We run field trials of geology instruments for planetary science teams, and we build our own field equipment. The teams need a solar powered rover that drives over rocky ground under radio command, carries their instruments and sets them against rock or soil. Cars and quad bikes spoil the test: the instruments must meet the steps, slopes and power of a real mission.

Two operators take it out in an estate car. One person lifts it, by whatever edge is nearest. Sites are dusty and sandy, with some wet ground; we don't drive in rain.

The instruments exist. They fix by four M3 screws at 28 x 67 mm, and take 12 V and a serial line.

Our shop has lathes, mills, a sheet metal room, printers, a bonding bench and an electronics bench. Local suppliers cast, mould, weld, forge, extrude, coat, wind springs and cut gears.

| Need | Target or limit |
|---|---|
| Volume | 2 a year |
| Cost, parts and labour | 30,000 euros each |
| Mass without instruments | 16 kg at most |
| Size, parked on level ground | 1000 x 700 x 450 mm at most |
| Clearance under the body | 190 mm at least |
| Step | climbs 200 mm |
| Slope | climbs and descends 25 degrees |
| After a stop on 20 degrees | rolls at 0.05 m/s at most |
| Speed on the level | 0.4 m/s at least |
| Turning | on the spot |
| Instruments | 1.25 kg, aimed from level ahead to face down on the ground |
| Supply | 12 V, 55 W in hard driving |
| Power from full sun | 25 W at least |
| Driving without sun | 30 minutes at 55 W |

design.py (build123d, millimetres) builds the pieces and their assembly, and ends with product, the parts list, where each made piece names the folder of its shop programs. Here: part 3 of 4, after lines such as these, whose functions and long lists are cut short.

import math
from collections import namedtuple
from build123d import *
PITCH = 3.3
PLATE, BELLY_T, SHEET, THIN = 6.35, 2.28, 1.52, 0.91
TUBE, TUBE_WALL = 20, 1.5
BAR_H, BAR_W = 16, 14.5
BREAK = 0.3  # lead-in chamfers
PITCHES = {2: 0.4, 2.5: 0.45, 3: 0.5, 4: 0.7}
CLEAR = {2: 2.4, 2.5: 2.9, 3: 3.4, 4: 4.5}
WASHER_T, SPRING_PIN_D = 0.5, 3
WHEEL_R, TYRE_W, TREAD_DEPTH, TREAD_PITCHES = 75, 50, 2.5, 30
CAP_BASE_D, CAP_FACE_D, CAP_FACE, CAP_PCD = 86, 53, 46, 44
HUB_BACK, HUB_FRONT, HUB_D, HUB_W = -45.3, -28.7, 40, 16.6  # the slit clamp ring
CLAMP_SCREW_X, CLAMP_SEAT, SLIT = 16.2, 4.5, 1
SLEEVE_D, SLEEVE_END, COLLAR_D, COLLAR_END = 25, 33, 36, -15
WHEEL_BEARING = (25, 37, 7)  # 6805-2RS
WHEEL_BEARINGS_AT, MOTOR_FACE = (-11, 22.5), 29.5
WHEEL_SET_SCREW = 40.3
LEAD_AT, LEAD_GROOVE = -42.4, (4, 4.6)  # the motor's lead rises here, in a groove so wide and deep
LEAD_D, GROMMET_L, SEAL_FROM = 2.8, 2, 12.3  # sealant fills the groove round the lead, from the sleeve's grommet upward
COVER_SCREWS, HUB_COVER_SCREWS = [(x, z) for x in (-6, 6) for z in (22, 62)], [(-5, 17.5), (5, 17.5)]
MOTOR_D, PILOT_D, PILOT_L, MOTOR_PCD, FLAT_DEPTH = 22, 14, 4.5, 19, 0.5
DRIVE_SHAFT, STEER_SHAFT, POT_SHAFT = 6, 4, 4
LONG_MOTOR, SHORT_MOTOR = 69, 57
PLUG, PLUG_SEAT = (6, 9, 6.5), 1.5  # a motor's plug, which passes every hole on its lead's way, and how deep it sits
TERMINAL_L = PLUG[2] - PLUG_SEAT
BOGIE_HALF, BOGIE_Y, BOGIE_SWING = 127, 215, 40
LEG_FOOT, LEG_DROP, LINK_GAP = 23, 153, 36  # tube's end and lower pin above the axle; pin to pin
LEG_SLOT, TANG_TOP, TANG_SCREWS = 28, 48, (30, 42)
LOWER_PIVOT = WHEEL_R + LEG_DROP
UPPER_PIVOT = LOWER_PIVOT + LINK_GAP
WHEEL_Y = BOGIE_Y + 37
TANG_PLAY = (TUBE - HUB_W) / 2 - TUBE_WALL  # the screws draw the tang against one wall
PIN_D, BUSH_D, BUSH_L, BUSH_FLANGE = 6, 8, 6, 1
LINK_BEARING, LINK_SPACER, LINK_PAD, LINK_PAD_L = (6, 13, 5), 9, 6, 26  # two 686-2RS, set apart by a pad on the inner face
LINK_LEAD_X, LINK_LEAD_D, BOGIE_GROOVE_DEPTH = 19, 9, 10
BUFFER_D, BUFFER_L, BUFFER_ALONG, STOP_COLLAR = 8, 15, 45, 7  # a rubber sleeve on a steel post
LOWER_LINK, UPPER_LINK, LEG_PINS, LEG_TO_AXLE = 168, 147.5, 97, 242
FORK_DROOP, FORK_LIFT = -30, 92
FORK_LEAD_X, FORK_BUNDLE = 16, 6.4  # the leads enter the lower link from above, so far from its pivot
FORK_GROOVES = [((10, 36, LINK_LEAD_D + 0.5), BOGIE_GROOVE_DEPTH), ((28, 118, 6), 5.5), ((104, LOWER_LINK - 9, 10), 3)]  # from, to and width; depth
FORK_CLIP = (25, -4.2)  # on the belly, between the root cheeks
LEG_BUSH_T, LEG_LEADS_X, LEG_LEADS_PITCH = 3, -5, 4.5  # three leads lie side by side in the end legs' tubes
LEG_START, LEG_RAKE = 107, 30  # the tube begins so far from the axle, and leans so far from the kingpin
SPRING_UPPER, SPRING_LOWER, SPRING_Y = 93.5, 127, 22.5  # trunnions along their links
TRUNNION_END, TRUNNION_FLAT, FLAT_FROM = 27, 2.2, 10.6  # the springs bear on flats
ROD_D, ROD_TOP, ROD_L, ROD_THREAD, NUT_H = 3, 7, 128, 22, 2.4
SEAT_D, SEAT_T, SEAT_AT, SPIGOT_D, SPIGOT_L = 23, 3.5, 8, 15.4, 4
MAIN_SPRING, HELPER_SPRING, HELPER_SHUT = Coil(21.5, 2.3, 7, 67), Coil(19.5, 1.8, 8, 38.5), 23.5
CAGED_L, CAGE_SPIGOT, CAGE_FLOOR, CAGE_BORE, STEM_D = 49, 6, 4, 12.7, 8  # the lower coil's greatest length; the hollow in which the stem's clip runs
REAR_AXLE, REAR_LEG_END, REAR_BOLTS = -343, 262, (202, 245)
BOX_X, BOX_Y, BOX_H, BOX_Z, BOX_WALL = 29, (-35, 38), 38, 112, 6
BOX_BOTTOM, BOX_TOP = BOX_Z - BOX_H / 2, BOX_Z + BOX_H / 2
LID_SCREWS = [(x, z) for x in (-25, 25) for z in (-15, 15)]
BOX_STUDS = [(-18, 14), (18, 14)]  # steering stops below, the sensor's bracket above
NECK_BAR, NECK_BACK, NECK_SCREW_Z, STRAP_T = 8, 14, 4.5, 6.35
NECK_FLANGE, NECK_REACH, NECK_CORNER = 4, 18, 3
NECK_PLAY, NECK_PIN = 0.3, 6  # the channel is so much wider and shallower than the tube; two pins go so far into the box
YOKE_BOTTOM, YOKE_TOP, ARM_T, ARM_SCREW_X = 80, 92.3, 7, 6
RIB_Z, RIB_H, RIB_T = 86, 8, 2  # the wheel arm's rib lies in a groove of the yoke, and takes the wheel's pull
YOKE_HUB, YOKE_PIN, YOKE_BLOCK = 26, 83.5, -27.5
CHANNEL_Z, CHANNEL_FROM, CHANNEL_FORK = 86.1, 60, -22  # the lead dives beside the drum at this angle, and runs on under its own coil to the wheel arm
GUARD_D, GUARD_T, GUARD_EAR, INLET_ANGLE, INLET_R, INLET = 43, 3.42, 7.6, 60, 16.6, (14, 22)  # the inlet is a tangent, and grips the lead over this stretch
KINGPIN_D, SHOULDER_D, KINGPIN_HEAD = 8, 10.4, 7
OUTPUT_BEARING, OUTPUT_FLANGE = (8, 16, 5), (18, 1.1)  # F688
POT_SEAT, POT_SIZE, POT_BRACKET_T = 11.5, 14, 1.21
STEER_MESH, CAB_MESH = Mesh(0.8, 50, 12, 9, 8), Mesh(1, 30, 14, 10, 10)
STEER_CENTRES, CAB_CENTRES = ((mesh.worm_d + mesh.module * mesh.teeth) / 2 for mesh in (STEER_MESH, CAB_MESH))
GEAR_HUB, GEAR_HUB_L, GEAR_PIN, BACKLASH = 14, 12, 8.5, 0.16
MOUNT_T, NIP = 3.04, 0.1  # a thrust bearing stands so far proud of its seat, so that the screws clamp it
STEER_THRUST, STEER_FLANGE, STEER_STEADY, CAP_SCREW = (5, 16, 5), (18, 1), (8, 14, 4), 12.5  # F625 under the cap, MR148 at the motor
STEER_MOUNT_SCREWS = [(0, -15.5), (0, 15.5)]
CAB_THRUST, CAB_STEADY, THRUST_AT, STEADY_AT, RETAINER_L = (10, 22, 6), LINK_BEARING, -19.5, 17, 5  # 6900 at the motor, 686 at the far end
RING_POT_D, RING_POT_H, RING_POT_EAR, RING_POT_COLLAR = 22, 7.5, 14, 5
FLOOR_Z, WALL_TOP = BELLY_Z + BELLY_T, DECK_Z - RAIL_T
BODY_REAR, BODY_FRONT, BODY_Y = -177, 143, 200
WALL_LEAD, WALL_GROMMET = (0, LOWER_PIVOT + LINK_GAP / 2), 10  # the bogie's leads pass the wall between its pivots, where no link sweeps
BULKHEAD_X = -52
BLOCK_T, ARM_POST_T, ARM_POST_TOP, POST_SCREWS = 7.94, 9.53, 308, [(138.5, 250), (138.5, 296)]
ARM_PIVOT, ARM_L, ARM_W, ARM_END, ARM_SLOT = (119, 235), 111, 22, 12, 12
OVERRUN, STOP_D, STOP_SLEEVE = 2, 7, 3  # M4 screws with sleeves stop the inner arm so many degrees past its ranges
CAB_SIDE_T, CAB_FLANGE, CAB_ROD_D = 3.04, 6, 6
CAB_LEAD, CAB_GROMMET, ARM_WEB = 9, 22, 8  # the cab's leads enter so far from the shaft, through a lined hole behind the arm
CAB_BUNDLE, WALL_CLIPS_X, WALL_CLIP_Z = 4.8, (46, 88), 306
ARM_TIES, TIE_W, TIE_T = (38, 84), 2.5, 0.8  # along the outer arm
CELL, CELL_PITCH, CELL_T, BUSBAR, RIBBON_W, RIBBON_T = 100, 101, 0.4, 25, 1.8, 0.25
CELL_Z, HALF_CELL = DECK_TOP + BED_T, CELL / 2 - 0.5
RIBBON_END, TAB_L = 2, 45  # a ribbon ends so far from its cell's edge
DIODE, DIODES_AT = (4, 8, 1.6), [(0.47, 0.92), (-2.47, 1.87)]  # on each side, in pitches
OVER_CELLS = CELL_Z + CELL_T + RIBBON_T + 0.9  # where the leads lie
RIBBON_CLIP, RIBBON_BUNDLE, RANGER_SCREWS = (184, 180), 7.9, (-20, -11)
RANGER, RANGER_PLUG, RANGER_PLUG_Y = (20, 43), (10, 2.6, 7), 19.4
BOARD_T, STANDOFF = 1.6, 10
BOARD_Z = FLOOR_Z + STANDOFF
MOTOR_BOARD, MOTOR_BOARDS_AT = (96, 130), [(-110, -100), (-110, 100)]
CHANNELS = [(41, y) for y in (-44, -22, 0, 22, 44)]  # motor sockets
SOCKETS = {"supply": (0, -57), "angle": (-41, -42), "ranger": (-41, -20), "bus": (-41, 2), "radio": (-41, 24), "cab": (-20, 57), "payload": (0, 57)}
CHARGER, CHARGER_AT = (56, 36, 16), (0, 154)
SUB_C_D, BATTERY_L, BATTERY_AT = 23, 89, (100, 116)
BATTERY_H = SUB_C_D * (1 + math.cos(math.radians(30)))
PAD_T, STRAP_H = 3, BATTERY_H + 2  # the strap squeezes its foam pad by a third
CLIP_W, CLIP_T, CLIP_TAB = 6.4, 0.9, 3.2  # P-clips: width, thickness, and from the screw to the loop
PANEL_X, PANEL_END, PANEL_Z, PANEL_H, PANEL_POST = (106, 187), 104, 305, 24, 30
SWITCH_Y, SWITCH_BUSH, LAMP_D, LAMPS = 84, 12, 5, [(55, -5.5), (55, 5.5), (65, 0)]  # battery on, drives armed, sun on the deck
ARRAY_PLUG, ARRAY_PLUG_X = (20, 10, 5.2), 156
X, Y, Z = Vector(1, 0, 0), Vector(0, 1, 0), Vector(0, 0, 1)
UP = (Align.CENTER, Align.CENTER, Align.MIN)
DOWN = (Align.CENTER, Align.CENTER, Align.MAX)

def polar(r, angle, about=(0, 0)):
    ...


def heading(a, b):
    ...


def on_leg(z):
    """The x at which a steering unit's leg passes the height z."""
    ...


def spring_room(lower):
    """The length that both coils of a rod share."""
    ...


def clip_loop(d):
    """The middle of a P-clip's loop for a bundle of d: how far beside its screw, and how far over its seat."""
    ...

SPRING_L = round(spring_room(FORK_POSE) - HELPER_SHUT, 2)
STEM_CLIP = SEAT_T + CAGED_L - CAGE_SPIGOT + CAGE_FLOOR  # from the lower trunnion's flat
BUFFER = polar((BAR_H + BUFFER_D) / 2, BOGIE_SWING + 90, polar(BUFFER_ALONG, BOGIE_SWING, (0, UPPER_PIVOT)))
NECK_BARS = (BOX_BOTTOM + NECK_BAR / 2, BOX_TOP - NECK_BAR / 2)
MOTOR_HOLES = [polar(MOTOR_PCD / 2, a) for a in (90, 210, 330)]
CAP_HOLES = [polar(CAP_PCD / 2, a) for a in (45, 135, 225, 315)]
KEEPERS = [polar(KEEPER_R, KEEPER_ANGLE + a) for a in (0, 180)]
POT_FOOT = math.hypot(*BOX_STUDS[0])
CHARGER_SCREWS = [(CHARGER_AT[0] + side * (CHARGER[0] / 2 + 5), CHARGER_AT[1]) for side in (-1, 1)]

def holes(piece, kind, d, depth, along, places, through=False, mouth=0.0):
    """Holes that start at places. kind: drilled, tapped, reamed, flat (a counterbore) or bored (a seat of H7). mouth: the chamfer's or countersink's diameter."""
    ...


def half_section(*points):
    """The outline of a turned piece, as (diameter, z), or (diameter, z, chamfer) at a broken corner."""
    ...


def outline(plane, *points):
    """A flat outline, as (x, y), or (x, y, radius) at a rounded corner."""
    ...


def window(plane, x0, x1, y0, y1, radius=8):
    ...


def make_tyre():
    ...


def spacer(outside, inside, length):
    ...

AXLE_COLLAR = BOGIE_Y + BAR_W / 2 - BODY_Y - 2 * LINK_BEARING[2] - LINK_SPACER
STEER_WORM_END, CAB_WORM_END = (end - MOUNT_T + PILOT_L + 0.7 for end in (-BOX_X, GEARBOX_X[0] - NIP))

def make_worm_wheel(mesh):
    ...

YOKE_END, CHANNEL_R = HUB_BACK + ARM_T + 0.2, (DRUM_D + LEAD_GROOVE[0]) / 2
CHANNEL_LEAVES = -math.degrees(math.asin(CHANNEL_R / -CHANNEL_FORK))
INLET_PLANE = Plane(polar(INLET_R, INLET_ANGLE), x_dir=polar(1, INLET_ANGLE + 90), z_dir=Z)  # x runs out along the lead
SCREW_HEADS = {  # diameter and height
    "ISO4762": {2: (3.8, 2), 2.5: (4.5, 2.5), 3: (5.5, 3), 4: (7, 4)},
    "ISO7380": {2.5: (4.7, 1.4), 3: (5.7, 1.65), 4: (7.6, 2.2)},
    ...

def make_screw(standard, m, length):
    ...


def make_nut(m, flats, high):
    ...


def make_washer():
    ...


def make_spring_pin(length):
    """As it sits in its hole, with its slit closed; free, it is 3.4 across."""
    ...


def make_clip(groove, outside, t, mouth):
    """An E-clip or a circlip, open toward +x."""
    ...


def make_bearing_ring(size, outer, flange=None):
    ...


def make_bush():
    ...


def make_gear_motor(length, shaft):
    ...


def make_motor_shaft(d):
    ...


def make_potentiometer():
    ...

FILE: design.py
def make_potentiometer_shaft():
    with BuildPart() as shaft:
        revolve(half_section((0, 3), (POT_SHAFT - 0.01, 3), (POT_SHAFT - 0.01, -11, BREAK), (0, -11)), Axis.Z)
    return shaft.part


def make_ring_potentiometer():
    with BuildPart() as pot:
        with BuildSketch():
            SlotCenterToCenter(2 * RING_POT_EAR, 6)
        extrude(amount=2)
        Cylinder(RING_POT_D / 2, RING_POT_H, align=UP)
        with Locations((0, RING_POT_D / 2, RING_POT_H / 2)):
            Box(8, 6, 4)
        holes(pot, "flat", 14, 1.5, Z, [(0, 0, 0)])
        holes(pot, "drilled", SHOULDER_D + 0.1, RING_POT_H, Z, [(0, 0, 0)], through=True)
        holes(pot, "drilled", CLEAR[2.5], 2, Z, [(x, 0, 0) for x in (-RING_POT_EAR, RING_POT_EAR)], through=True)
    return pot.part


def make_ring_potentiometer_hub():
    low, top = RING_POT_H + 0.3, RING_POT_H + RING_POT_COLLAR
    with BuildPart() as hub:
        revolve(half_section((KINGPIN_D + 0.02, 2), (SHOULDER_D, 2), (SHOULDER_D, low), (GEAR_HUB, low), (GEAR_HUB, top, BREAK), (KINGPIN_D + 0.02, top)), Axis.Z)
        holes(hub, "drilled", 2.5, GEAR_HUB / 2, -X, [(GEAR_HUB / 2, 0, top - RING_POT_COLLAR / 2)], through=True)
    return hub.part


def make_standoff(length, stud):
    with BuildPart() as standoff:
        with BuildSketch():
            RegularPolygon(5.5 / 2, 6, major_radius=False)
        extrude(amount=length)
        Cylinder(1.5, stud, align=DOWN)
        holes(standoff, "flat", 3, 7, -Z, [(0, 0, length)])
    return standoff.part


def make_lamp():
    with BuildPart() as lamp:
        Box(3, 0.5, 4, align=DOWN)
        Cylinder(2.9, 1, align=UP)
        Cylinder(LAMP_D / 2, 6.1, align=UP)
        with Locations((0, 0, 6.1)):
            Sphere(LAMP_D / 2)
    return lamp.part


def make_wheel_plug():  # plug and socket are drawn mated, as one
    with BuildPart() as plug:
        Box(10, 9, 6, align=UP)
        Box(LEAD_GROOVE[0] - 0.4, 9, LEAD_GROOVE[1] - 0.4, align=DOWN)
    return plug.part


def make_grommet(hole, t):
    lip, rim, bore = 0.8, hole + 3, hole - 2
    with BuildPart() as grommet:
        revolve(half_section((bore, -lip), (rim, -lip, 0.5), (rim, 0), (hole, 0), (hole, t), (rim, t), (rim, t + lip, 0.5), (bore, t + lip)), Axis.Z)
    return grommet.part


def make_seal(length, low, high):
    """Sealant as it has set in a groove that reaches from one y to another, round a lead that runs along z."""
    with BuildPart() as seal:
        with Locations((0, (low + high) / 2)):
            Box(LEAD_GROOVE[0], high - low, length, align=UP)
        Cylinder(LEAD_D / 2, length, align=UP, mode=Mode.SUBTRACT)
    return seal.part


def make_cable_clip(d):
    """A P-clip with its screw along z, round a bundle that runs along x."""
    with BuildPart() as clip:
        with BuildSketch(Plane.YZ):
            with Locations((-CLIP_TAB, 0)):
                Rectangle(CLIP_TAB + clip_loop(d)[0] + 1, 2 * CLIP_T, align=Align.MIN)
            with Locations(clip_loop(d)):
                Circle(d / 2 + CLIP_T - 0.05)
                Circle(d / 2, mode=Mode.SUBTRACT)
        extrude(amount=CLIP_W / 2, both=True)
        holes(clip, "drilled", CLEAR[3], 2 * CLIP_T, Z, [(0, 0, 0)], through=True)
    return clip.part


def make_cable_tie():
    """Round the upper bar of a cab arm and the leads under it."""
    with BuildPart() as tie:
        with BuildSketch(Plane.YZ):
            Polygon(*[(side * y, z) for side in (1, -1) for y, z in ((1, ARM_SLOT / 2 - 3.8), (PLATE / 2, ARM_SLOT / 2), (PLATE / 2, ARM_W / 2))[::side]], align=None)
            inside = offset(amount=0, mode=Mode.PRIVATE)
            offset(amount=TIE_T)
            with Locations((0, ARM_W / 2 + 2)):
                Rectangle(4.5, 3)
            add(inside, mode=Mode.SUBTRACT)
        extrude(amount=TIE_W / 2, both=True)
    return tie.part


def make_slab(length, width, t):
    with BuildPart() as slab:
        Box(length, width, t, align=UP)
    return slab.part


def make_ribbon():
    """It lies on a cell's busbar, steps down in the gap, and runs on under the next cell. z = 0 is the cells' back."""
    step, top = CELL / 2 + (CELL_PITCH - CELL - RIBBON_T) / 2, CELL_T + RIBBON_T
    start, end = RIBBON_END - CELL / 2, CELL_PITCH + CELL / 2 - RIBBON_END
    with BuildPart() as ribbon:
        extrude(outline(
            Plane.XZ, (start, CELL_T), (step, CELL_T), (step, -RIBBON_T), (end, -RIBBON_T), (end, 0), (step + RIBBON_T, 0), (step + RIBBON_T, top), (start, top)), RIBBON_W / 2, both=True)
    return ribbon.part


def make_back_tab():
    """It lies under the first cell of a row, and rises beside that cell's edge, at x = 0, to its lead."""
    top = OVER_CELLS - CELL_Z
    with BuildPart() as tab:
        extrude(outline(Plane.XZ, (-0.2, top), (-0.2, 0), (TAB_L, 0), (TAB_L, -RIBBON_T), (-0.2 - RIBBON_T, -RIBBON_T), (-0.2 - RIBBON_T, top)), RIBBON_W / 2, both=True)
    return tab.part


def make_battery():
    """Five sticks of two sub-C cells in a sleeve, lying along y: three below, and two on them."""
    rows = [(x * SUB_C_D, z) for xs, z in (((-1, 0, 1), SUB_C_D / 2), ((0.5, -0.5), BATTERY_H - SUB_C_D / 2)) for x in xs]
    with BuildPart() as pack:
        with BuildSketch(Plane.XZ):
            Polygon(rows[0], *rows[2:], align=None)
            offset(amount=SUB_C_D / 2 - 2)
            with Locations(*rows):
                Circle(SUB_C_D / 2)
        extrude(amount=BATTERY_L / 2, both=True)
    return pack.part


def make_charger():
    with BuildPart() as charger:
        Box(*CHARGER, align=UP)
        extrude(window(Plane.XY, -CHARGER[0] / 2 - 10, CHARGER[0] / 2 + 10, -10, 10, 3), 2)
        holes(charger, "drilled", CLEAR[3], 2, Z, [(x - CHARGER_AT[0], 0, 0) for x, y in CHARGER_SCREWS], through=True)
    return charger.part


def make_stop_button():
    with BuildPart() as button:
        revolve(half_section((0, -26), (14, -26), (14, -10), (16, -10, 0.5), (16, 0), (20, 0), (20, 6), (14, 6), (14, 10), (26, 10), (26, 18, 3), (0, 18)), Axis.Z)
    return button.part


def make_main_switch():
    with BuildPart() as switch:
        Box(28, 16, 22, align=DOWN)
        revolve(half_section((0, 0), (12, 0), (12, 10, 0.5), (4, 10), (6, 26, 1.5), (0, 26)), Axis.Z)
    return switch.part


def make_radio():
    with BuildPart() as radio:
        Box(46, 30, 11, align=DOWN)
        revolve(half_section((0, 0), (6, 0), (6, 7, 0.4), (4.5, 7), (4.5, 50, 1), (0, 50)), Axis.Z)
    return radio.part


def make_ranger_board():
    with BuildPart() as board:
        Box(*RANGER, BOARD_T, align=UP)
        with Locations((0, RANGER_PLUG_Y, 0)):  # its socket, on the back
            Box(RANGER_PLUG[0] + 1.6, RANGER_PLUG[1] + 1.6, 4, align=DOWN)
            Box(*RANGER_PLUG, align=DOWN, mode=Mode.SUBTRACT)
    return board.part


def make_ranger_cans():
    with BuildPart() as cans:
        Box(8, 30, 1, align=UP)
        with Locations((0, -12.5, 0), (0, 12.5, 0)):
            Cylinder(8, 13, align=UP)
        with Locations((0, -12.5, 12), (0, 12.5, 12)):
            Cylinder(6.3, 1, align=UP, mode=Mode.SUBTRACT)
    return cans.part


# ---- What each piece is made of, or bought as

AL, SHEET_AL, STAINLESS = "aluminium 6061-T6", "aluminium 5052-H32", "stainless steel 303"
SHAFT_STEEL = "stainless steel 420"  # bar that is sold quenched and tempered, 1.4021 QT800, with a yield of 600 MPa
GOLD, BLACK, WHITE, CREAM, STEEL = "#b89b55 anodised aluminium", "#1c1c20 paint", "#f0ece8 paint", "#eadcb8 paint", "stainless steel"

MADE = {
    **{name: (AL, GOLD) for name in (
        "Rim", "Hub cap", "Motor sleeve", "Wheel spacer", "Hub clamp", "Wheel arm", "Bogie link", "Bogie leg", "Link spacer", "Lower fork link", "Upper fork link",
        "Fork leg", "Rear leg", "Steering box", "Steering yoke", "Steering neck", "Neck strap", "Motor mount", "Cab motor mount", "Worm retainer", "Cab gearbox", "Belly plate", "Right wall", "Left wall",
        "Bulkhead", "Bay wall", "Root cheek", "Tail cheek", "Pivot block", "Arm post", "Corner post", "Deck insert", "Cab arm", "Inner cab side", "Outer cab side", "Cab rod", "Cab end", "Cab nose")},
    **{name: (SHEET_AL, GOLD) for name in ("Sensor bracket", "Left tail wall", "Right tail wall", "Cab cover", "Ranger bracket", "Gearbox lid", "Stop bracket")},
    **{name: (SHEET_AL, BLACK) for name in ("Dust shield", "Hub cover", "Arm cover", "Deck clamp", "Battery strap", "Switch panel")},
    **{name: (SHEET_AL, WHITE) for name in ("Name plate", "Cab facia")},
    **{name: (SHEET_AL, CREAM) for name in ("Top skin", "Bottom skin")},
    **{name: (STAINLESS, STEEL) for name in ("Pivot pin", "Arm pin", "Stop post")},
    **{name: (SHAFT_STEEL, STEEL) for name in ("Root pin", "Trunnion", "Bogie axle", "Kingpin", "Arm shaft", "Cab shaft", "Steering worm", "Cab worm")},
    **{name: ("stainless steel 304", STEEL) for name in ("Steering worm cap", "Spring rod", "Helper spring")},
    **{name: ("acetal (POM)", "#f2f0ea plastic") for name in ("Spring seat", "Spring spacer")},
    **{name: ("FR4", "green") for name in ("Motor board", "Power board")},
    **{name: ("foam", "#f0e2c4 plastic") for name in ("Deck core", "Cell bed")},
    "Drive flange": ("aluminium 7075-T6", GOLD),
    "Fork spring": ("spring steel", "zinc steel"),
    **{name: (AL, "#1c1c20 anodised aluminium") for name in ("Left deck rail", "Right deck rail")},
    "Lead guard": (AL, GOLD),
    "Link cover": (SHEET_AL, GOLD),
    "Lead disc": ("ABS", "#202024 plastic"),
    "Leg bush": ("rubber EPDM", "black rubber"),
    "Spring stem": ("acetal (POM)", "#f2f0ea plastic"),
}
PIECES = {name: {"folder": name.lower().replace(" ", "_"), "material": material, "finish": finish} for name, (material, finish) in MADE.items()}
MAKERS = {name: (globals()["make_" + piece["folder"]], ()) for name, piece in PIECES.items()}


def buy(name, sold_as, maker, *sizes, **more):
    PIECES[name], MAKERS[name] = {"bought": sold_as, **more}, (maker, sizes)
    return name


def thread(male, d, start, end, pitch=None):
    return {"male": male, "d": d, "pitch": pitch or PITCHES[d], "from": list(start), "to": list(end)}


def screw(kind, m, length):
    standard = {"Cap": "ISO4762", "Button": "ISO7380", "Pan": "ISO7045", "Countersunk": "ISO10642", "Set": "ISO4026"}[kind]
    return buy(f"{kind} screw M{m}x{length} with thread lock", f"{standard} M{m}x{length}", make_screw, standard, m, length, finish=STEEL)


def panel_nut(m, pitch, flats, high):
    return buy(f"Panel nut M{m}", f"panel nut M{m}x{pitch}", make_nut, m, flats, high, material="brass C360", finish="nickel", threads=[thread(False, m, (0, 0, 0), (0, 0, high), pitch)])


for title, sold_as, size, flange in (("Wheel bearing", "BEARING 6805", WHEEL_BEARING, None), ("Link bearing", "BEARING 686", LINK_BEARING, None),
                                     ("Steering worm bearing", "flanged ball bearing F625-2RS 5x16x5, stainless", STEER_THRUST, STEER_FLANGE),
                                     ("Steering steady bearing", "ball bearing MR148-2RS 8x14x4, stainless", STEER_STEADY, None),
                                     ("Cab worm bearing", "BEARING 6900", CAB_THRUST, None), ("Cab steady bearing", "BEARING 686", CAB_STEADY, None),
                                     ("Output bearing", "flanged ball bearing F688-2RS 8x16x5, stainless", OUTPUT_BEARING, OUTPUT_FLANGE)):
    for ring in ("inner", "outer"):
        buy(f"{title} {ring} ring", sold_as, make_bearing_ring, size, ring == "outer", flange, finish=STEEL, **({"material": "stainless steel 420"} if "stainless" in sold_as else {}))
for title, ratio, length, shaft, grams in (("Drive motor", 128, LONG_MOTOR, DRIVE_SHAFT, 125), ("Steering motor", 19, SHORT_MOTOR, STEER_SHAFT, 100)):
    sold_as = f"DC gear motor 22 mm, 12 V 11 W, planetary {ratio}:1, {shaft} mm shaft, with encoder and suppression capacitors"
    buy(title, sold_as, make_gear_motor, length, shaft, material="stainless steel 304", finish="blackened steel", grams=grams, threads=[thread(False, 2, (x, y, 0), (x, y, -5.5)) for x, y in MOTOR_HOLES])
    buy(title + " shaft", sold_as, make_motor_shaft, shaft, material="stainless steel 420", finish=STEEL)
for title, mesh in (("Steering worm wheel", STEER_MESH), ("Cab worm wheel", CAB_MESH)):
    buy(title, f"throated worm wheel, module {mesh.module}, {mesh.teeth} teeth, for a single-start worm of {mesh.worm_d}, CuSn12, bore 8 with pin hole", make_worm_wheel, mesh, material="phosphor bronze", finish="bronze")
buy("Tyre", "block-tread model truck tyre 150 x 50, bead 83, with foam insert", make_tyre, material="rubber EPDM", finish="#26272b rubber", grams=235)
buy("Circlip", "circlip DIN 471 25x1.2, stainless", make_clip, 23.9, 30, 1.2, 3, material="stainless spring steel 301", finish=STEEL, flexible=True)
buy("Worm circlip", "circlip DIN 471 10x1, stainless", make_clip, 9.6, 13.2, 1, 1.5, material="stainless spring steel 301", finish=STEEL, flexible=True)
buy("E-clip 5", "DIN6799 5", make_clip, 5, 11, 0.7, 4.1, finish=STEEL)
buy("E-clip 6", "DIN6799 6", make_clip, 6, 12, 0.7, 5.2, finish=STEEL)
for length in (14, 20):
    buy(f"Spring pin 3x{length}", f"slotted spring pin ISO 8752 3x{length}, hardened stainless", make_spring_pin, length, material="stainless steel 420", finish=STEEL)
buy("Washer M3", "ISO7089 M3", make_washer, finish=STEEL)
buy("Nut M3 with thread lock", "ISO4032 M3", make_nut, 3, 5.5, NUT_H, finish=STEEL)
buy("Lock nut M3", "ISO10511 M3", make_nut, 3, 5.5, 4, finish=STEEL)
buy("Lock nut M4", "ISO10511 M4", make_nut, 4, 7, 5, finish=STEEL)
buy("Mount screw M2x8 with thread lock", "countersunk screw DIN 965 M2x8, stainless", make_screw, "DIN965", 2, 8, material="stainless steel 304", finish=STEEL, threads=[thread(True, 2, (0, 0, -SCREW_HEADS["DIN965"][2][1]), (0, 0, -8))])
buy("Black pan screw M2x6 with thread lock", "ISO7045 M2x6", make_screw, "ISO7045", 2, 6, finish="blackened steel")
buy("Stop sleeve", "spacer sleeve 7 x 4.1 x 3, stainless", spacer, STOP_D, 4.1, STOP_SLEEVE, material="stainless steel 303", finish=STEEL)
buy("Bush", "flanged polymer bush 6x8x6", make_bush, material="acetal (POM)", finish="#3a3a3c plastic")
buy("Buffer", "rubber sleeve 8 x 6 x 15", spacer, BUFFER_D, PIN_D, BUFFER_L, material="rubber EPDM", finish="black rubber")
buy("Wall grommet", "split rubber grommet 10 x 8 for 6.4 plate", make_grommet, WALL_GROMMET, PLATE, material="rubber EPDM", finish="black rubber")
buy("Cab grommet", "silicone cable bush 22 x 20.4 x 3", spacer, CAB_GROMMET, 20.4, CAB_SIDE_T, material="silicone", finish="black rubber")
buy("Link grommet", "split silicone cable bush 9 x 4.4 x 6", spacer, LINK_LEAD_D, 4.4, BAR_H - BOGIE_GROOVE_DEPTH, material="silicone", finish="black rubber")
buy("Hub grommet", "split silicone cable bush 4 x 3 x 2", spacer, LEAD_GROOVE[0], 3, GROMMET_L, material="silicone", finish="black rubber")
buy("Fork grommet", "split silicone cable bush 9 x 6.4 x 6", spacer, LINK_LEAD_D, FORK_BUNDLE, BAR_H - BOGIE_GROOVE_DEPTH, material="silicone", finish="black rubber")
for title, length, low, high in (*[(title, top - 1 - SEAL_FROM, HUB_BACK - LEAD_AT, HUB_BACK + LEAD_GROOVE[1] - LEAD_AT) for title, top in (("Hub seal", TANG_TOP), ("Arm seal", YOKE_BOTTOM))],
                                 ("Guard seal", INLET[1] - INLET[0], -GUARD_T / 2, GUARD_T / 2)):
    buy(title, "polyurethane sealant", make_seal, length, low, high, material="TPU", finish="black rubber")
for d in (CAB_BUNDLE, FORK_BUNDLE, RIBBON_BUNDLE):
    buy(f"Cable clip {d}", f"nylon P-clip {d} for M3", make_cable_clip, d, material="PA6", finish="#f0ece8 plastic")
buy("Cable tie", f"nylon cable tie {TIE_W} x 100", make_cable_tie, material="PA6", finish="#f0ece8 plastic", flexible=True)
buy("Standoff", "hexagon standoff M3x10, tapped through", make_nut, 3, 5.5, STANDOFF, material="stainless steel 303", finish=STEEL, threads=[thread(False, 3, (0, 0, STANDOFF), (0, 0, 0))])
buy("Panel post", "hexagon standoff M3x30, male and female", make_standoff, PANEL_POST, 6, material="stainless steel 303", finish=STEEL,
    threads=[thread(True, 3, (0, 0, 0), (0, 0, -6)), thread(False, 3, (0, 0, PANEL_POST), (0, 0, PANEL_POST - 7))])
buy("Cab potentiometer", "hollow-shaft potentiometer 10k, 340 degrees, sealed, bore 8", make_ring_potentiometer, material="PBT-GF30", finish="#303034 plastic", grams=6)
buy("Cab potentiometer hub", "hollow-shaft potentiometer 10k, 340 degrees, sealed, bore 8", make_ring_potentiometer_hub, material="stainless steel 303", finish=STEEL,
    threads=[thread(False, 2.5, *[(d / 2, 0, RING_POT_H + RING_POT_COLLAR / 2) for d in (GEAR_HUB, KINGPIN_D)])])
buy("Potentiometer", "rotary potentiometer 10k, sealed, M6 bush", make_potentiometer, material="PBT-GF30", finish="#ece8e4 plastic", grams=7, threads=[thread(True, 6, (0, 0, 0), (0, 0, -4.5), 0.75)])
buy("Potentiometer shaft", "rotary potentiometer 10k, sealed, M6 bush", make_potentiometer_shaft, material="stainless steel 303", finish=STEEL)
buy("Wheel plug", "keyed plug and socket, 6 poles 3 A", make_wheel_plug, material="PA6", finish="#f0ece8 plastic", grams=2)
buy("Motor plug", "keyed plug, 6 poles 2.8 A, 1.25 mm pitch", make_slab, *PLUG, material="PA6", finish="#303034 plastic", grams=1)
buy("Ranger plug", "keyed plug, 4 poles 1 A", make_slab, *RANGER_PLUG, material="PA6", finish="#f0ece8 plastic", grams=0.5)
buy("Array plug", "keyed plug and socket XT30, 2 poles 15 A", make_slab, *ARRAY_PLUG, material="PA6", finish="#303034 plastic", grams=2)
buy("Payload socket", "keyed socket, 4 poles 2 A, for 12 V and a serial line", make_slab, 14, 10, 8, material="PA6", finish="#f0ece8 plastic", grams=2)
buy("Solar cell", "silicon solar cell 100 x 100, 0.5 V 2.8 A", make_slab, CELL, CELL, CELL_T, material="silicon", finish="#46546f glossy paint", grams=8)
buy("Half solar cell", "silicon solar cell 100 x 50, 0.5 V 1.4 A", make_slab, HALF_CELL, CELL, CELL_T, material="silicon", finish="#46546f glossy paint", grams=4)
for title, length, maker, *sizes in (("Ribbon", 198, make_ribbon), ("Back tab", 47, make_back_tab),
                                     *[(title, cut, make_slab, cut, RIBBON_W, RIBBON_T) for title, cut in (("End ribbon", CELL - 2 * RIBBON_END), ("Short ribbon", HALF_CELL - RIBBON_END))]):
    buy(title, f"tinned copper tabbing ribbon {RIBBON_W} x {RIBBON_T}, cut to {length}", maker, *sizes, material="copper", finish="#e4e0d8 paint")
buy("Bypass diode", "Schottky bypass diode 40 V 5 A, flat case", make_slab, *DIODE, material="bakelite", finish="#303034 plastic", grams=0.2)
buy("Lamp", "LED 5", make_lamp, finish="#e0281e plastic")
buy("Battery", "NiMH battery pack 12 V 3 Ah, 10 sub-C cells in one string, with 25 A fuse link, thermistor and keyed XT60 plug", make_battery, material="PVC", finish="#202024 plastic", grams=615)
buy("Battery pad", "self-adhesive foam pad 80 x 30 x 3", make_slab, 80, 30, PAD_T, material="foam", finish="black rubber")
buy("Charge regulator", "solar charge regulator for NiMH, buck-boost, 12 V 3 A, with blocking diode, thermistor input, -dV, dT/dt and 50 C cut-off, and sun lamp output", make_charger, material="aluminium 6063-T6", finish="#303034 paint", grams=70)
buy("Stop button", "latching emergency stop button 16 mm, 1 NC, 24 V 3 A", make_stop_button, material="PA6", finish="#c8281e plastic", grams=16, threads=[thread(True, 16, (0, 0, 0), (0, 0, -10), 1)])
buy("Main switch", "toggle switch 24 V 20 A, M12 bush", make_main_switch, material="PA6", finish="#303034 plastic", grams=24, threads=[thread(True, 12, (0, 0, 0), (0, 0, 10), 0.75)])
buy("Radio modem", "radio modem 433 MHz 5 V with stub antenna on an M6 bush", make_radio, material="ABS", finish="#303034 plastic", grams=25, threads=[thread(True, 6, (0, 0, 0), (0, 0, 7), 0.75)])
buy("Ranger board", "ultrasonic ranger 5 V, two-wire bus", make_ranger_board, material="FR4", finish="#2f7a45 plastic", grams=6)
buy("Ranger transducers", "ultrasonic ranger 5 V, two-wire bus", make_ranger_cans, material="aluminium 5052-H32", finish="aluminium", grams=5)


# ---- Where the pieces lie, what moves, and the order of assembly


def tilt(angle):
    """Raises +x by the angle."""
    return Rot(0, -angle, 0)


def toward(point, z_dir, x_dir=None):
    return Plane(point, x_dir=x_dir, z_dir=z_dir).location


def xz(point, y=0.0):
    return Vector(point[0], y, point[1])


def spot(frame, point=(0, 0, 0)):
    return (frame * Pos(point)).position


def way(frame, direction):
    return spot(frame, direction) - frame.position


def stance():
    """The body's place over the floor, and the angles of the right and left bogie."""
    pitch = math.radians(PITCH)
    roll = math.asin(-REAR_AXLE * math.tan(pitch) / WHEEL_Y)
    slope = math.atan(math.tan(pitch) / math.cos(roll))
    right = math.asin(2 * WHEEL_Y * math.sin(roll) * math.cos(pitch) * math.sin(slope) / (BOGIE_HALF * math.sin(pitch))) - slope
    leaning = tilt(PITCH) * Rot(-math.degrees(roll), 0, 0)
    return Pos(0, 0, WHEEL_R - spot(leaning, (REAR_AXLE, 0, WHEEL_R)).Z) * leaning, {-1: math.degrees(right), 1: -math.degrees(slope)}


WORLD, BOGIE_POSE = stance()
HERE, SIDES = Location(), {-1: "right", 1: "left"}
PLACES, PLACE_OF, BODIES = {}, {}, {"body": []}
JOINS, JOINTS, LOOPS, STOPS, COUPLES, FOLLOWERS, SPRINGS, DRIVES, CABLES, GROUPS, TYRES = [], [], [], [], [], [], [], [], [], [], {}


def point_of(frame, point=(0, 0, 0)):
    return [round(v, 4) for v in spot(WORLD * frame, point)]


def way_of(frame, direction):
    return [round(v, 7) for v in way(WORLD * frame, direction).normalized()]


def put(piece, place, body):
    PLACES.setdefault(piece, []).append(WORLD * place)
    name = f"{piece}-{len(PLACES[piece])}"
    PLACE_OF[name] = place
    BODIES.setdefault(body, []).append(name)
    return name


class Steps:
    """A run of assembly steps; with a name it is a group that is built aside."""

    def __init__(self, name=None):
        self.name, self.steps = name, []

    def bring(self, names, frame, direction, travel):
        self.steps.append({"put": names, **({"from": way_of(frame, direction), "travel": travel} if self.steps else {})})
        return names

    def fit(self, piece, place, body, direction=Z, travel=20, join=None):
        """One copy, from a direction in its own frame."""
        name, = self.bring([put(piece, place, body)], place, direction, travel)
        if join:
            JOINS.append([name, *join])
        return name

    def form(self, piece, place, body, how, join):
        """One copy that is poured or tied where it lies."""
        name = put(piece, place, body)
        self.steps.append({"put": [name], "in_place": how})
        JOINS.append([name, *join])

    def fit_all(self, piece, places, body, direction=Z, travel=20):
        """Copies that come from one side."""
        return self.bring([put(piece, place, body) for place in places], places[0], direction, travel)

    def screws(self, kind, m, length, frame, heads, facing, body):
        return self.fit_all(screw(kind, m, length), [frame * toward(at, facing) for at in heads], body, Z, length + 2)

    def washered_screws(self, frame, heads, facing, body):
        """M3 screws whose washers reach over a bearing's ring."""
        self.fit_all("Washer M3", [frame * toward(at, facing) for at in heads], body, Z, 5)
        self.screws("Button", 3, 6, frame, [Vector(at) + facing * WASHER_T for at in heads], facing, body)

    def bearing(self, title, place, inner_body, outer_body, housing, travel=15):
        rings = self.bring([put(f"{title} inner ring", place, inner_body), put(f"{title} outer ring", place, outer_body)], place, Z, travel)
        JOINS.append([rings[1], housing, "press"])
        return rings

    def then(self, *moves):
        """Gives the last step's way out further straight moves, in the body's frame."""
        step = self.steps[-1]
        first = Vector(step.pop("from")) * step.pop("travel")
        step["path"] = [[round(v, 4) for v in leg] for leg in (first, *[way(WORLD, move) for move in moves])]

    def take(self, group, frame, direction, travel):
        GROUPS.append({"group": group.name, "steps": group.steps})
        self.bring(["@" + group.name], frame, direction, travel)


def hinge(name, on, moves, frame, axis, at=(0, 0, 0), **more):
    JOINTS.append({"name": name, "type": "hinge", "on": on, "moves": moves, "at": point_of(frame, at), "axis": way_of(frame, axis), **more})


def loop(first, second, frame, at):
    LOOPS.append({"between": [first, second], "at": point_of(frame, at), "axis": way_of(frame, Y)})


def cable(d, finish, *stations):
    """A station is (body, frame, point), or (body, frame, point, direction); without one it heads from its neighbour to the next."""
    points = [Vector(point_of(s[1], s[2])) for s in stations]
    through = []
    for k, s in enumerate(stations):
        chords = [(b - a).normalized() for a, b in zip(points[max(k - 1, 0):k + 1], points[max(k - 1, 0) + 1:k + 2])]
        direction = way_of(s[1], s[3]) if len(s) > 3 else [round(v, 4) for v in sum(chords, Vector()).normalized()]
        through.append([s[0], list(points[k]), direction])
    CABLES.append({"d": d, "finish": finish, "through": through})


def on_body(*points):
    return [("body", HERE, p[:3], *p[3:]) for p in points]


def socket(side, at, offset=(0, 0)):
    """A cable's way out of a socket of a motor board."""
    x, y = (c + u + v for c, u, v in zip(MOTOR_BOARDS_AT[side > 0], at, offset))
    return on_body((x, y, BOARD_Z + BOARD_T + 6, Z), (x, y, BOARD_Z + 14, Z))


def backward(stations):
    return [(*s[:3], -Vector(s[3])) if len(s) > 3 else s for s in reversed(stations)]


def slack_turn(body, frame, start, drop):
    """One loose turn of a lead down the inside of a tube, from the point start."""
    r, first = math.hypot(*start[:2]), heading((0, 0), start)
    return [(body, frame, (*polar(r, first + 90 * k), start[2] - drop * k / 4), (*polar(math.tau * r, first + 90 * k + 90), -drop)) for k in (1, 2, 3)]


def fit_clips(steps, d, seats, length, travel=10):
    """P-clips with their screws, on seats that face one way."""
    steps.fit_all(f"Cable clip {d}", seats, "body", Z, travel)
    steps.fit_all(screw("Button", 3, length), [seat * Pos(0, 0, 2 * CLIP_T) for seat in seats], "body", Z, length + 2)


def fit_motor_plug(steps, back, motor, body):
    steps.fit("Motor plug", back * Pos(0, 0, -TERMINAL_L), body, -Z, 8, (motor[0], "press"))


def fit_wheel(steps, name, hub, carrier, clamp, seal):
    """A wheel unit into its clamp, and the sealant round its lead. hub: at the tyre's middle, y toward the cap."""
    axle = hub * Rot(-90, 0, 0)
    along = lambda z: axle * Pos(0, 0, z)
    core = Steps(name + " rim")
    rim = core.fit("Rim", axle, name)
    core.bearing("Wheel bearing", along(WHEEL_BEARINGS_AT[0]), carrier, name, rim, 50)
    core.fit("Wheel spacer", along(WHEEL_BEARINGS_AT[0] + WHEEL_BEARING[2]), name, Z, 45)
    core.bearing("Wheel bearing", along(WHEEL_BEARINGS_AT[1]), carrier, name, rim)
    unit = Steps(name + " unit")
    sleeve = unit.fit("Motor sleeve", axle, carrier)
    motor = unit.bring([put("Drive motor", along(MOTOR_FACE), carrier), put("Drive motor shaft", along(MOTOR_FACE), name)], axle, -Z, 95)
    unit.screws("Cap", 2, 8, axle, [(x, y, SLEEVE_END) for x, y in MOTOR_HOLES], Z, carrier)
    fit_motor_plug(unit, along(MOTOR_FACE - LONG_MOTOR), motor, carrier)
    unit.fit("Hub grommet", axle * toward((0, 0.2 - SLEEVE_D / 2, LEAD_AT), Y), carrier, -Z, 4, (sleeve, "glue"))
    unit.fit("Dust shield", along(COLLAR_END), carrier, Z, 60, (sleeve, "glue"))
    unit.take(core, axle, Z, 60)
    unit.fit("Circlip", along(WHEEL_BEARINGS_AT[1] + WHEEL_BEARING[2] + 0.15), carrier, Z, 16, (sleeve, "snap"))
    unit.fit("Drive flange", axle, name)
    unit.fit(screw("Set", 4, 8), axle * toward((DRIVE_SHAFT / 2 - FLAT_DEPTH + 8, 0, WHEEL_SET_SCREW), X), name, Z, 25)
    TYRES[name] = unit.fit("Tyre", axle, name, Z, 70, (rim, "glue"))
    unit.fit("Hub cap", axle, name, Z, 25)
    unit.screws("Countersunk", 2.5, 16, axle, [(x, y, CAP_FACE) for x, y in CAP_HOLES], Z, name)
    steps.take(unit, hub, Y, 22)
    steps.screws("Cap", 3, 12, hub, [(CLAMP_SCREW_X, HUB_BACK + HUB_W / 2, -CLAMP_SEAT)], -Z, carrier)
    JOINS.append([clamp, sleeve, "clamp"])
    steps.form(seal, hub * Pos(0, LEAD_AT, SEAL_FROM), carrier, "poured", (clamp, "glue"))
    hinge(name, carrier, name, hub, Y if way(hub, Y).Y > 0 else -Y)
    DRIVES.append({"joint": name, "by": motor, "rated": 0.9, "peak": 2.5 if name == "rear wheel" else 2, "speed": 382})


def fit_bushes(steps, link, frame, xs, body):
    for side in SIDES:
        for name in steps.fit_all("Bush", [frame * toward((x, side * BAR_W / 2, 0), Y * side) for x in xs], body, Z, 10):
            JOINS.append([name, link, "press"])


def fit_pins(steps, piece, frame, points, span, side, body):
    """Pins through a fork so wide, with their end screws on the given side."""
    pins = steps.fit_all(piece, [frame * toward(Vector(p) - Y * (side * span / 2), Y * side) for p in points], body, -Z, span + 3)
    steps.screws("Button", 4, 6, frame, [Vector(p) + Y * (side * span / 2) for p in points], Y * side, body)
    return pins


def fit_bogie(steps, side):
    hand, angle = SIDES[side], BOGIE_POSE[side]
    outward = Rot(0, 0, 180 * (side > 0))  # puts -y outside
    bogie, links = Steps(hand + " bogie"), {}
    for level, z in (("lower", LOWER_PIVOT), ("upper", UPPER_PIVOT)):
        body, frame, axle = f"{hand} {level} link", Pos(0, side * BOGIE_Y, z) * tilt(angle), toward((0, side * BODY_Y, z), Y * side)
        part = Steps(body)
        link = part.fit("Bogie link", frame * outward, body)
        fit_bushes(part, link, frame, (-BOGIE_HALF, BOGIE_HALF), body)
        part.bearing("Link bearing", axle * Pos(0, 0, AXLE_COLLAR), "body", body, link)
        part.fit("Link spacer", axle * Pos(0, 0, AXLE_COLLAR + LINK_BEARING[2]), body)
        part.bearing("Link bearing", axle * Pos(0, 0, AXLE_COLLAR + LINK_BEARING[2] + LINK_SPACER), "body", body, link)
        part.washered_screws(frame * outward, [(x, -BAR_W / 2, v) for x, v in KEEPERS], -Y, body)
        for x in (-LINK_LEAD_X, LINK_LEAD_X) if level == "lower" else ():
            part.fit("Link grommet", frame * Pos(x, 0, BOGIE_GROOVE_DEPTH - BAR_H / 2), body, Z, 8, (link, "press"))
        bogie.take(part, HERE, Z, 20)
        links[level] = link
    lower, link_frame = f"{hand} lower link", Pos(0, side * BOGIE_Y, LOWER_PIVOT) * tilt(angle)
    hinge(hand + " bogie", "body", lower, link_frame, -Y, range=[round(end - angle, 2) for end in (-BOGIE_SWING, BOGIE_SWING)], holds_by="load", lifted=True)
    hinge(hand + " upper link", "body", hand + " upper link", Pos(0, side * BOGIE_Y, UPPER_PIVOT), -Y)
    for end, which in ((1, "front"), (-1, "rear")):
        body = f"{hand} {which} leg"
        x, z = polar(end * BOGIE_HALF, angle, (0, WHEEL_R))
        foot, hub = Pos(x, side * BOGIE_Y, z), Pos(x + end * TANG_PLAY, side * WHEEL_Y, z) * Rot(0, 0, 180 * (side < 0))
        bogie.fit("Bogie leg", foot * Rot(0, 0, 180 * (end > 0)), body, -X, 25)
        fit_pins(bogie, "Pivot pin", foot, [(0, 0, LEG_DROP), (0, 0, LEG_DROP + LINK_GAP)], TUBE, side, body)
        clamp = bogie.fit("Hub clamp", hub, body, -Z, 30)
        bogie.screws("Button", 3, 6, foot, [(end * TUBE / 2, 0, v) for v in TANG_SCREWS], X * end, body)
        hinge(body, lower, body, foot, -Y, (0, 0, LEG_DROP))
        loop(body, hand + " upper link", foot, (0, 0, LEG_DROP + LINK_GAP))
        fit_wheel(bogie, f"{hand} {which} wheel", hub, body, clamp, "Hub seal")
        bogie.fit("Hub cover", hub * toward((0, HUB_BACK, 0), -Y, X), body, Z, 5)
        bogie.fit_all("Black pan screw M2x6 with thread lock", [hub * toward((u, HUB_BACK - SHEET, v), -Y) for u, v in HUB_COVER_SCREWS], body, Z, 8)
        high = WALL_LEAD[1] + 1.5 * end
        cable(2.8, "black rubber", *socket(side, CHANNELS[2 + side * (1 + (end < 0))]),
              *on_body((BULKHEAD_X, side * 166, 254 + 2 * end), (-24, side * 184, high + 1), (-9.5, side * 185.5, high, X), (0, side * 195, high, Y * side), (0, side * (BODY_Y + 3), high, Y * side)),
              *[(lower, link_frame, (end * u, side * v, w)) for u, v, w in ((0, 4, 18), (8, 13, 19), (17, 8, 18))],  # a bow of slack between the links
              *[(lower, link_frame, (end * LINK_LEAD_X, 0, w), -Z) for w in (8, 3)], (lower, link_frame, (end * (LINK_LEAD_X + 10), 0, -4.5), X * end), (lower, link_frame, (end * (BOGIE_HALF - 28), 0, -5), X * end),
              (body, foot, (-end * 11, 0, LEG_DROP - 14)), (body, foot, (0, -side * 6, LEG_DROP - 38), -Z), *slack_turn(body, foot, (0, -side * 6, LEG_DROP - 38), 48),
              (body, hub, (0, LEAD_AT, TANG_TOP + 15), -Z), (body, hub, (0, LEAD_AT, 4.5), -Z))
    steps.fit("Pivot block", Pos(0, side * (BODY_Y - PLATE - BLOCK_T / 2), 0), "body", Z, 100)
    steps.fit_all("Bogie axle", [toward((0, side * BODY_Y, z), Y * side) for z in (LOWER_PIVOT, UPPER_PIVOT)], "body")
    steps.screws("Button", 4, 6, HERE, [(0, side * (BODY_Y - PLATE - BLOCK_T), z) for z in (LOWER_PIVOT, UPPER_PIVOT)], -Y * side, "body")
    seats = [toward((end * BUFFER[0], side * BODY_Y, BUFFER[1]), Y * side) for end in (-1, 1)]
    posts = steps.fit_all("Stop post", seats, "body")
    steps.screws("Button", 4, 12, HERE, [spot(seat, (0, 0, -PLATE)) for seat in seats], -Y * side, "body")
    buffers = [steps.fit("Buffer", seat * Pos(0, 0, STOP_COLLAR), "body", Z, 18, (post, "glue")) for seat, post in zip(seats, posts)]
    STOPS.extend({"joint": hand + " bogie", "at": round(end * BOGIE_SWING - angle, 2), "between": [links["upper"], buffer]} for end, buffer in zip((-1, 1), buffers))
    return bogie


def worm_axis(frame, centre, gear, teeth):
    """A worm's axis, the same turned into mesh with the wheel that lies at gear, and the ratio. centre: the worm's y and z in the box's frame."""
    line = frame * toward((0, *centre), X, (0, -centre[0], -centre[1]))
    axis, outward = way(gear, Z), -way(line, X)
    ratio = -teeth * round(axis.cross(outward).dot(way(line, Z)))
    return line, line * Rot(0, 0, ratio * math.degrees(math.atan2(outward.cross(way(gear, X)).dot(axis), outward.dot(way(gear, X))))), ratio


def fit_worm_motor(steps, name, title, length, mount, screws, line, turned, end, body):
    """A gear motor on its mount, against the box's end; its shaft slides into the worm."""
    face, rotor = Pos(0, 0, end - MOUNT_T), name + " worm"
    unit = Steps(name + " motor")
    unit.fit(mount, line * face, body)
    motor = unit.bring([put(title, line * face, body), put(title + " shaft", turned * face, rotor)], line, -Z, 20)
    unit.fit_all("Mount screw M2x8 with thread lock", [line * Pos(x, y, end) for x, y in MOTOR_HOLES], body, Z, 12)
    fit_motor_plug(unit, line * face * Pos(0, 0, -length), motor, body)
    steps.take(unit, line, -Z, 20)
    steps.screws("Cap", 3, 8, line * face, [(x, y, 0) for x, y in screws], -Z, body)
    hinge(rotor, body, rotor, line, Z)
    return motor


def output_place(gear, side, face):
    """An output bearing, flush with a face along the wheel's axis."""
    return gear * toward((0, 0, face - side * OUTPUT_BEARING[2]), Z * side)


def fit_worm_wheel(steps, piece, box, line, gear, faces, body, gear_body):
    """The output bearings that go in ahead of the shaft, the lower face's first, and the wheel, which comes in square to the worm."""
    for side, face in zip(SIDES, faces):
        steps.bearing("Output bearing", output_place(gear, side, face), gear_body, body, box)
    wheel, = steps.bring([put(piece, gear, gear_body)], line, X, 60)
    return wheel


def fit_cross_pin(steps, length, frame, z, body, *through, side=1):
    pin = steps.fit(f"Spring pin 3x{length}", frame * toward((side * length / 2, 0, z), -X * side), body, -Z, length + 1)
    JOINS.extend([pin, copy, "press"] for copy in through)


def fit_steering(steps, which, frame, body):
    """A steering unit with its wheel, onto its leg. frame: at the wheel's centre, z up the kingpin."""
    name, arm_body, front = which + " steering", which + " wheel arm", which == "front"
    case, neck = frame * Pos(0, 0, BOX_Z) * Rot(0, 180 * (not front), 0), frame * Rot(0, 0, 180 * (not front))
    gear = frame * Pos(0, 0, BOX_Z) * Rot(0, 0, 90)
    unit = Steps(name)
    box = unit.fit("Steering box", case, body)
    line, turned, ratio = worm_axis(case, (STEER_CENTRES, 0), gear, STEER_MESH.teeth)
    rotor, end = name + " worm", BOX_X + NIP
    unit.bearing("Steering worm bearing", line * Pos(0, 0, end - STEER_THRUST[2]), rotor, body, box)
    worm_copy = unit.fit("Steering worm", turned, rotor, -Z, 62)
    unit.washered_screws(line, [(0, 0, end)], Z, rotor)
    unit.fit("Steering worm cap", line * Pos(0, 0, end), body, Z, 5)
    unit.screws("Cap", 2.5, 6, line, [(0, y, end + SHEET) for y in (-CAP_SCREW, CAP_SCREW)], Z, body)
    unit.bearing("Steering steady bearing", line * toward((0, 0, STEER_WORM_END + STEER_STEADY[2]), -Z), rotor, body, box)
    motor = fit_worm_motor(unit, name, "Steering motor", SHORT_MOTOR, "Motor mount", STEER_MOUNT_SCREWS, line, turned, -BOX_X, body)
    wheel = fit_worm_wheel(unit, "Steering worm wheel", box, line, gear, [-BOX_H / 2], body, arm_body)
    # The upper bearing is pressed on the kingpin first, by its inner ring. A sleeve over the head then presses it into the box by its flange, so neither press loads the balls.
    spindle, upper = Steps(which + " kingpin"), output_place(gear, 1, BOX_H / 2)
    kingpin = spindle.fit("Kingpin", frame, arm_body)
    inner, outer = spindle.bring([put("Output bearing inner ring", upper, arm_body), put("Output bearing outer ring", upper, body)], upper, -Z, 55)
    JOINS.extend([[inner, kingpin, "press"], [outer, box, "press"]])
    unit.take(spindle, frame, Z, 55)
    fit_cross_pin(unit, 14, gear, -GEAR_PIN, arm_body, wheel, kingpin, side=-1)
    unit.fit("Name plate", case * toward((0, BOX_Y[0], 0), -Y, X), body, Z, 5)
    unit.screws("Button", 2.5, 6, case, [(x, BOX_Y[0] - SHEET, z) for x, z in LID_SCREWS], -Y, body)
    ring = frame * Pos(0, 0, BOX_BOTTOM - GUARD_T / 2) * Rot(0, 180 * (not front), 0)
    guard, = unit.bring([put("Lead guard", ring * Pos(0, 0, -GUARD_T / 2), body)], frame, -Z, 15)
    unit.screws("Cap", 3, 10, frame, [(x, y, BOX_BOTTOM - GUARD_T) for x, y in BOX_STUDS], -Z, body)
    unit.form("Guard seal", ring * INLET_PLANE.location * toward((INLET[0], 0, 0), X, Y), body, "poured", (guard, "glue"))
    unit.fit(screw("Set", 3, 5), frame * Pos(*BOX_STUDS[front], BOX_TOP), body, Z, 7)  # shuts the roof's spare hole
    top = frame * Pos(0, 0, BOX_TOP) * Rot(0, 0, heading((0, 0), BOX_STUDS[not front]))
    sensor, seat = Steps(which + " angle sensor"), top * Pos(0, 0, POT_SEAT + POT_BRACKET_T)
    sensor.fit("Sensor bracket", top, body)
    sensor.bring([put("Potentiometer", seat, body), put("Potentiometer shaft", seat, arm_body)], top, Z, 15)
    sensor.fit(panel_nut(6, 0.75, 9, 2), top * Pos(0, 0, POT_SEAT - 2), body, -Z, 12)
    unit.take(sensor, top, Z, 12)
    unit.screws("Button", 3, 6, top, [(POT_FOOT, 0, POT_BRACKET_T)], Z, body)
    unit.fit(screw("Set", 2.5, 3), frame * toward((0, -POT_SHAFT / 2 - 3, BOX_TOP + KINGPIN_HEAD - 3), -Y), arm_body, Z, 6)
    yoke = unit.fit("Steering yoke", frame, arm_body, -Z, 15)
    fit_cross_pin(unit, 20, frame, YOKE_PIN, arm_body, yoke, kingpin, side=1 if front else -1)
    pins = unit.fit_all("Spring pin 3x14", [neck * toward((NECK_PIN - BOX_X, 0, z), -X) for z in NECK_BARS], body, Z, 10)
    bars = unit.fit("Steering neck", neck, body, -X, 12)
    JOINS.extend([pin, piece, "press"] for pin in pins for piece in (box, bars))
    unit.screws("Cap", 4, 10, neck, [(-BOX_X - NECK_FLANGE, 0, BOX_Z + z) for z in (-NECK_SCREW_Z, NECK_SCREW_Z)], -X, body)
    arm = unit.fit("Wheel arm", frame, arm_body, -Y, 15)
    unit.screws("Cap", 3, 12, frame, [(x, HUB_BACK + 3.1, RIB_Z) for x in (-ARM_SCREW_X, ARM_SCREW_X)], -Y, arm_body)
    hinge(name, body, arm_body, frame, Z, (0, 0, BOX_Z), range=[-90, 90])
    COUPLES.append({"follows": name + " worm", "drive": name, "ratio": ratio, "between": [worm_copy, wheel]})
    DRIVES.append({"joint": name, "by": motor, "rated": 1.5, "peak": 6, "speed": 50})
    fit_wheel(unit, which + " wheel", frame, arm_body, arm, "Arm seal")
    unit.fit("Arm cover", frame * toward((0, HUB_BACK, 0), -Y, X), arm_body, Z, 5)
    unit.screws("Pan", 2, 6, frame, [(x, HUB_BACK - SHEET, z) for x, z in COVER_SCREWS], -Y, arm_body)
    unit.fit("Wheel plug", frame * toward((0, HUB_BACK, YOKE_BOTTOM + 4.5), -Y, X), arm_body, Z, 8, (arm, "glue"))
    steps.take(unit, neck * tilt(LEG_RAKE), -Z, 60)
    steps.fit_all("Neck strap", [neck * toward((on_leg(z), -TUBE / 2, z), -Y, X) for z in NECK_BARS], body, Z, 5)
    steps.screws("Button", 3, 30, neck, [(on_leg(z), NECK_BACK, z) for z in NECK_BARS], Y, body)
    cable(2.8, "black rubber", (arm_body, frame, (0, LEAD_AT, YOKE_BOTTOM), -Z), (arm_body, frame, (0, LEAD_AT, 4.5), -Z))

def steering_leads(which, frame, body, leg):
    """The ways of the sensor's, the wheel's and the steering motor's lead from the top of the leg's tube on, each by its place across the tube."""
    k = 1 if which == "front" else -1
    at = lambda x, y, z, *direction: (body, frame, (k * x, y, z), *direction)
    top, bolt = LEG_TO_AXLE - 36, LEG_START + 44
    point = lambda n, z: (LEG_LEADS_X, k * n * LEG_LEADS_PITCH, z)
    tube = lambda n: [(body, leg, point(n, top), -Z), *(slack_turn(body, leg, point(n, top), top - bolt) if k > 0 else ()), *[(body, leg, point(n, z), -Z) for z in (bolt, LEG_START)]]
    sensor = polar(POT_SIZE / 2 + 3, heading((0, 0), BOX_STUDS[0]))
    terminal = -BOX_X - MOUNT_T - SHORT_MOTOR - TERMINAL_L / 2
    coil, low, out = BOX_BOTTOM - GUARD_T / 2, CHANNEL_Z + LEAD_D / 2 + 0.1, INLET_PLANE.x_dir
    along = lambda on, point, z, angle, fall=0.0: (on, frame, (k * point[0], point[1], z), Vector(k * polar(1, angle)[0], polar(1, angle)[1], -fall))
    arm = which + " wheel arm"
    spiral = [along(body, tuple(INLET_PLANE.origin + out * INLET[1]), coil, INLET_ANGLE - 90),
              *[along(on, polar(r, INLET_ANGLE - 70 * n), coil, INLET_ANGLE - 70 * n - 90 - lean) for n, (on, r, lean) in enumerate(((body, INLET_R, 0), (body, 16, 4), (body, 14, 8), (arm, 11.6, 10), (arm, 9.7, 5)))],
              *[along(arm, polar(CHANNEL_R, angle), z, angle - 90, fall) for angle, z, fall in ((CHANNEL_FROM + 25, coil - 0.4, 0.06), (CHANNEL_FROM - 30, coil - 1.7, 0.2), (CHANNEL_LEAVES, low + 0.5, 0.15))],
              *[along(arm, (0, y), low, -90) for y in (CHANNEL_FORK - 3, HUB_BACK + LEAD_GROOVE[1] - 0.4)]]
    return {
        -1: [*tube(-1), at(-54, -11, 78), at(-55, -26, 89), at(-42, -30, 115), at(-36, -18, 142), at(-30, 8, 151), at(*sensor, BOX_TOP + POT_SEAT + POT_BRACKET_T + POT_SIZE / 2)],
        0: [*tube(0), at(-53.5, 6, 79), at(-47, 20, 77), at(-31, 31, 87), *spiral],
        1: [*tube(1), at(-59, 13, 76), at(-80, 26, 82), at(terminal, STEER_CENTRES, BOX_Z - 4.5, Z)],
    }


def fit_springs(steps, line):
    """The rods hang on the upper trunnion. Each takes its seat, the soft coil, and the stiff coil, which is caged aside."""
    top = SEAT_AT + SEAT_T
    shut, second = top + HELPER_SHUT, top + HELPER_SHUT + SEAT_T
    for side, hand in SIDES.items():
        along, middle = lambda z: line * Pos(side * SPRING_Y, 0, z), hand + " spring spacer"
        rod = Steps(hand + " spring rod")
        rod.fit("Spring rod", along(-ROD_TOP), "spring rods")
        for z in (SEAT_AT - NUT_H, TRUNNION_FLAT):  # the first sets the preload
            rod.fit("Nut M3 with thread lock", along(z), "spring rods", -Z, 16)
        steps.take(rod, line, Z, 12)
        steps.fit("Nut M3 with thread lock", along(-PIN_D / 2 - NUT_H), "spring rods", -Z, 6)
        seat = steps.fit("Spring seat", along(SEAT_AT), "spring rods", Z, 115)
        helper = steps.fit("Helper spring", along(top), "spring rods", Z, 112)
        cage, foot = Steps(hand + " spring cage"), along(second + SPRING_L + SEAT_T) * Rot(180, 0, 0)
        stem = cage.fit("Spring stem", foot, "spring slider")
        main = cage.fit("Fork spring", along(second), middle, -Z, 55)
        spacer = cage.fit("Spring spacer", along(second) * Rot(180, 0, 0), middle, Z, 25)
        clip = cage.fit("E-clip 6", foot * Pos(0, 0, STEM_CLIP), "spring slider", -X, 12, (stem, "snap"))
        steps.take(cage, line, Z, 102)
        opens = round(spring_room(FORK_DROOP) - CAGED_L - HELPER_SHUT, 2)
        JOINTS.append({"name": middle, "type": "slide", "on": "spring rods", "moves": middle, "at": point_of(along(shut)), "axis": way_of(line, Z), "range": [0, opens]})
        FOLLOWERS.append({"joint": middle, "between": [spacer, seat, clip], "toward": -1})
        for coil, z, length, ends in ((helper, top, HELPER_SHUT, ("spring rods", middle)), (main, second, SPRING_L, (middle, "spring slider"))):
            SPRINGS.append({"copy": coil, "from": [ends[0], point_of(along(z))], "to": [ends[1], point_of(along(z + length))]})


def fork_link(name, frame, xs, line, flats, slider):
    """A link with its bushes and its trunnion, which lies in the second of them with its flats toward the springs."""
    steps = Steps(name)
    link = steps.fit(name.capitalize(), frame, name)
    fit_bushes(steps, link, frame, xs, name)
    at = spot(frame, (xs[1], 0, 0))
    trunnion = steps.fit("Trunnion", toward(at, Y, way(line, flats)), slider, Z, 40)
    for side in SIDES:
        steps.fit("E-clip 5", toward(at + Y * side * (BAR_W / 2 + BUSH_FLANGE + 0.15), Y * side, way(line, Z)), slider, -X, 12, (trunnion, "snap"))
    return steps, link


def lay_fork_leads(lower, leg, steering):
    """From a clip between the root cheeks in a hump to the lower link, and on in its covered groove."""
    starts = {-1: socket(1, SOCKETS["angle"]) + on_body((-125, 46, 266)), 0: socket(1, CHANNELS[0]), 1: socket(1, CHANNELS[1])}
    ring, over = clip_loop(FORK_BUNDLE)
    for n, lead in steering_leads("front", steering, "fork leg", leg).items():
        (y, up), flat, floor = ((-1.45, -0.7), (1.45, -0.7), (0, 1.3))[n], 2.9 * n, LEAD_D / 2 + 0.1 - BAR_H / 2  # its place in the bundle, and where the three lie flat
        on_link = lambda x, y, z, direction: ("lower fork link", lower, (x, y, z), direction)
        cable(2 if n < 0 else LEAD_D, "#e8e0d8 plastic" if n < 0 else "black rubber", *starts[n],
              *on_body((BULKHEAD_X, 45 + 4 * n, 268), (-22, 27 + 2 * y, 258 + up), (0, 9 + y, 241 + up),
                       *[(FORK_CLIP[0] + x * CLIP_W / 2, FORK_CLIP[1] + ring + y, FLOOR_Z + STANDOFF + over + up, X) for x in (-1, 1)], (43 - up, 2 + y, 252), (63, y, 275 + up, X)),
              *[on_link(FORK_LEAD_X + up, y, z, -Z) for z in (BAR_H / 2 + 2, BOGIE_GROOVE_DEPTH - BAR_H / 2)],
              *[on_link(x, y, floor + up + 0.7, X) for x in (FORK_LEAD_X + 8.5, FORK_GROOVES[2][0][0])],
              *[on_link(x, flat, floor - 0.1, X) for x in (FORK_GROOVES[1][0][1] + 2, LOWER_LINK - 28)], ("fork leg", leg, (-9, flat, LEG_TO_AXLE - 15)), *lead)
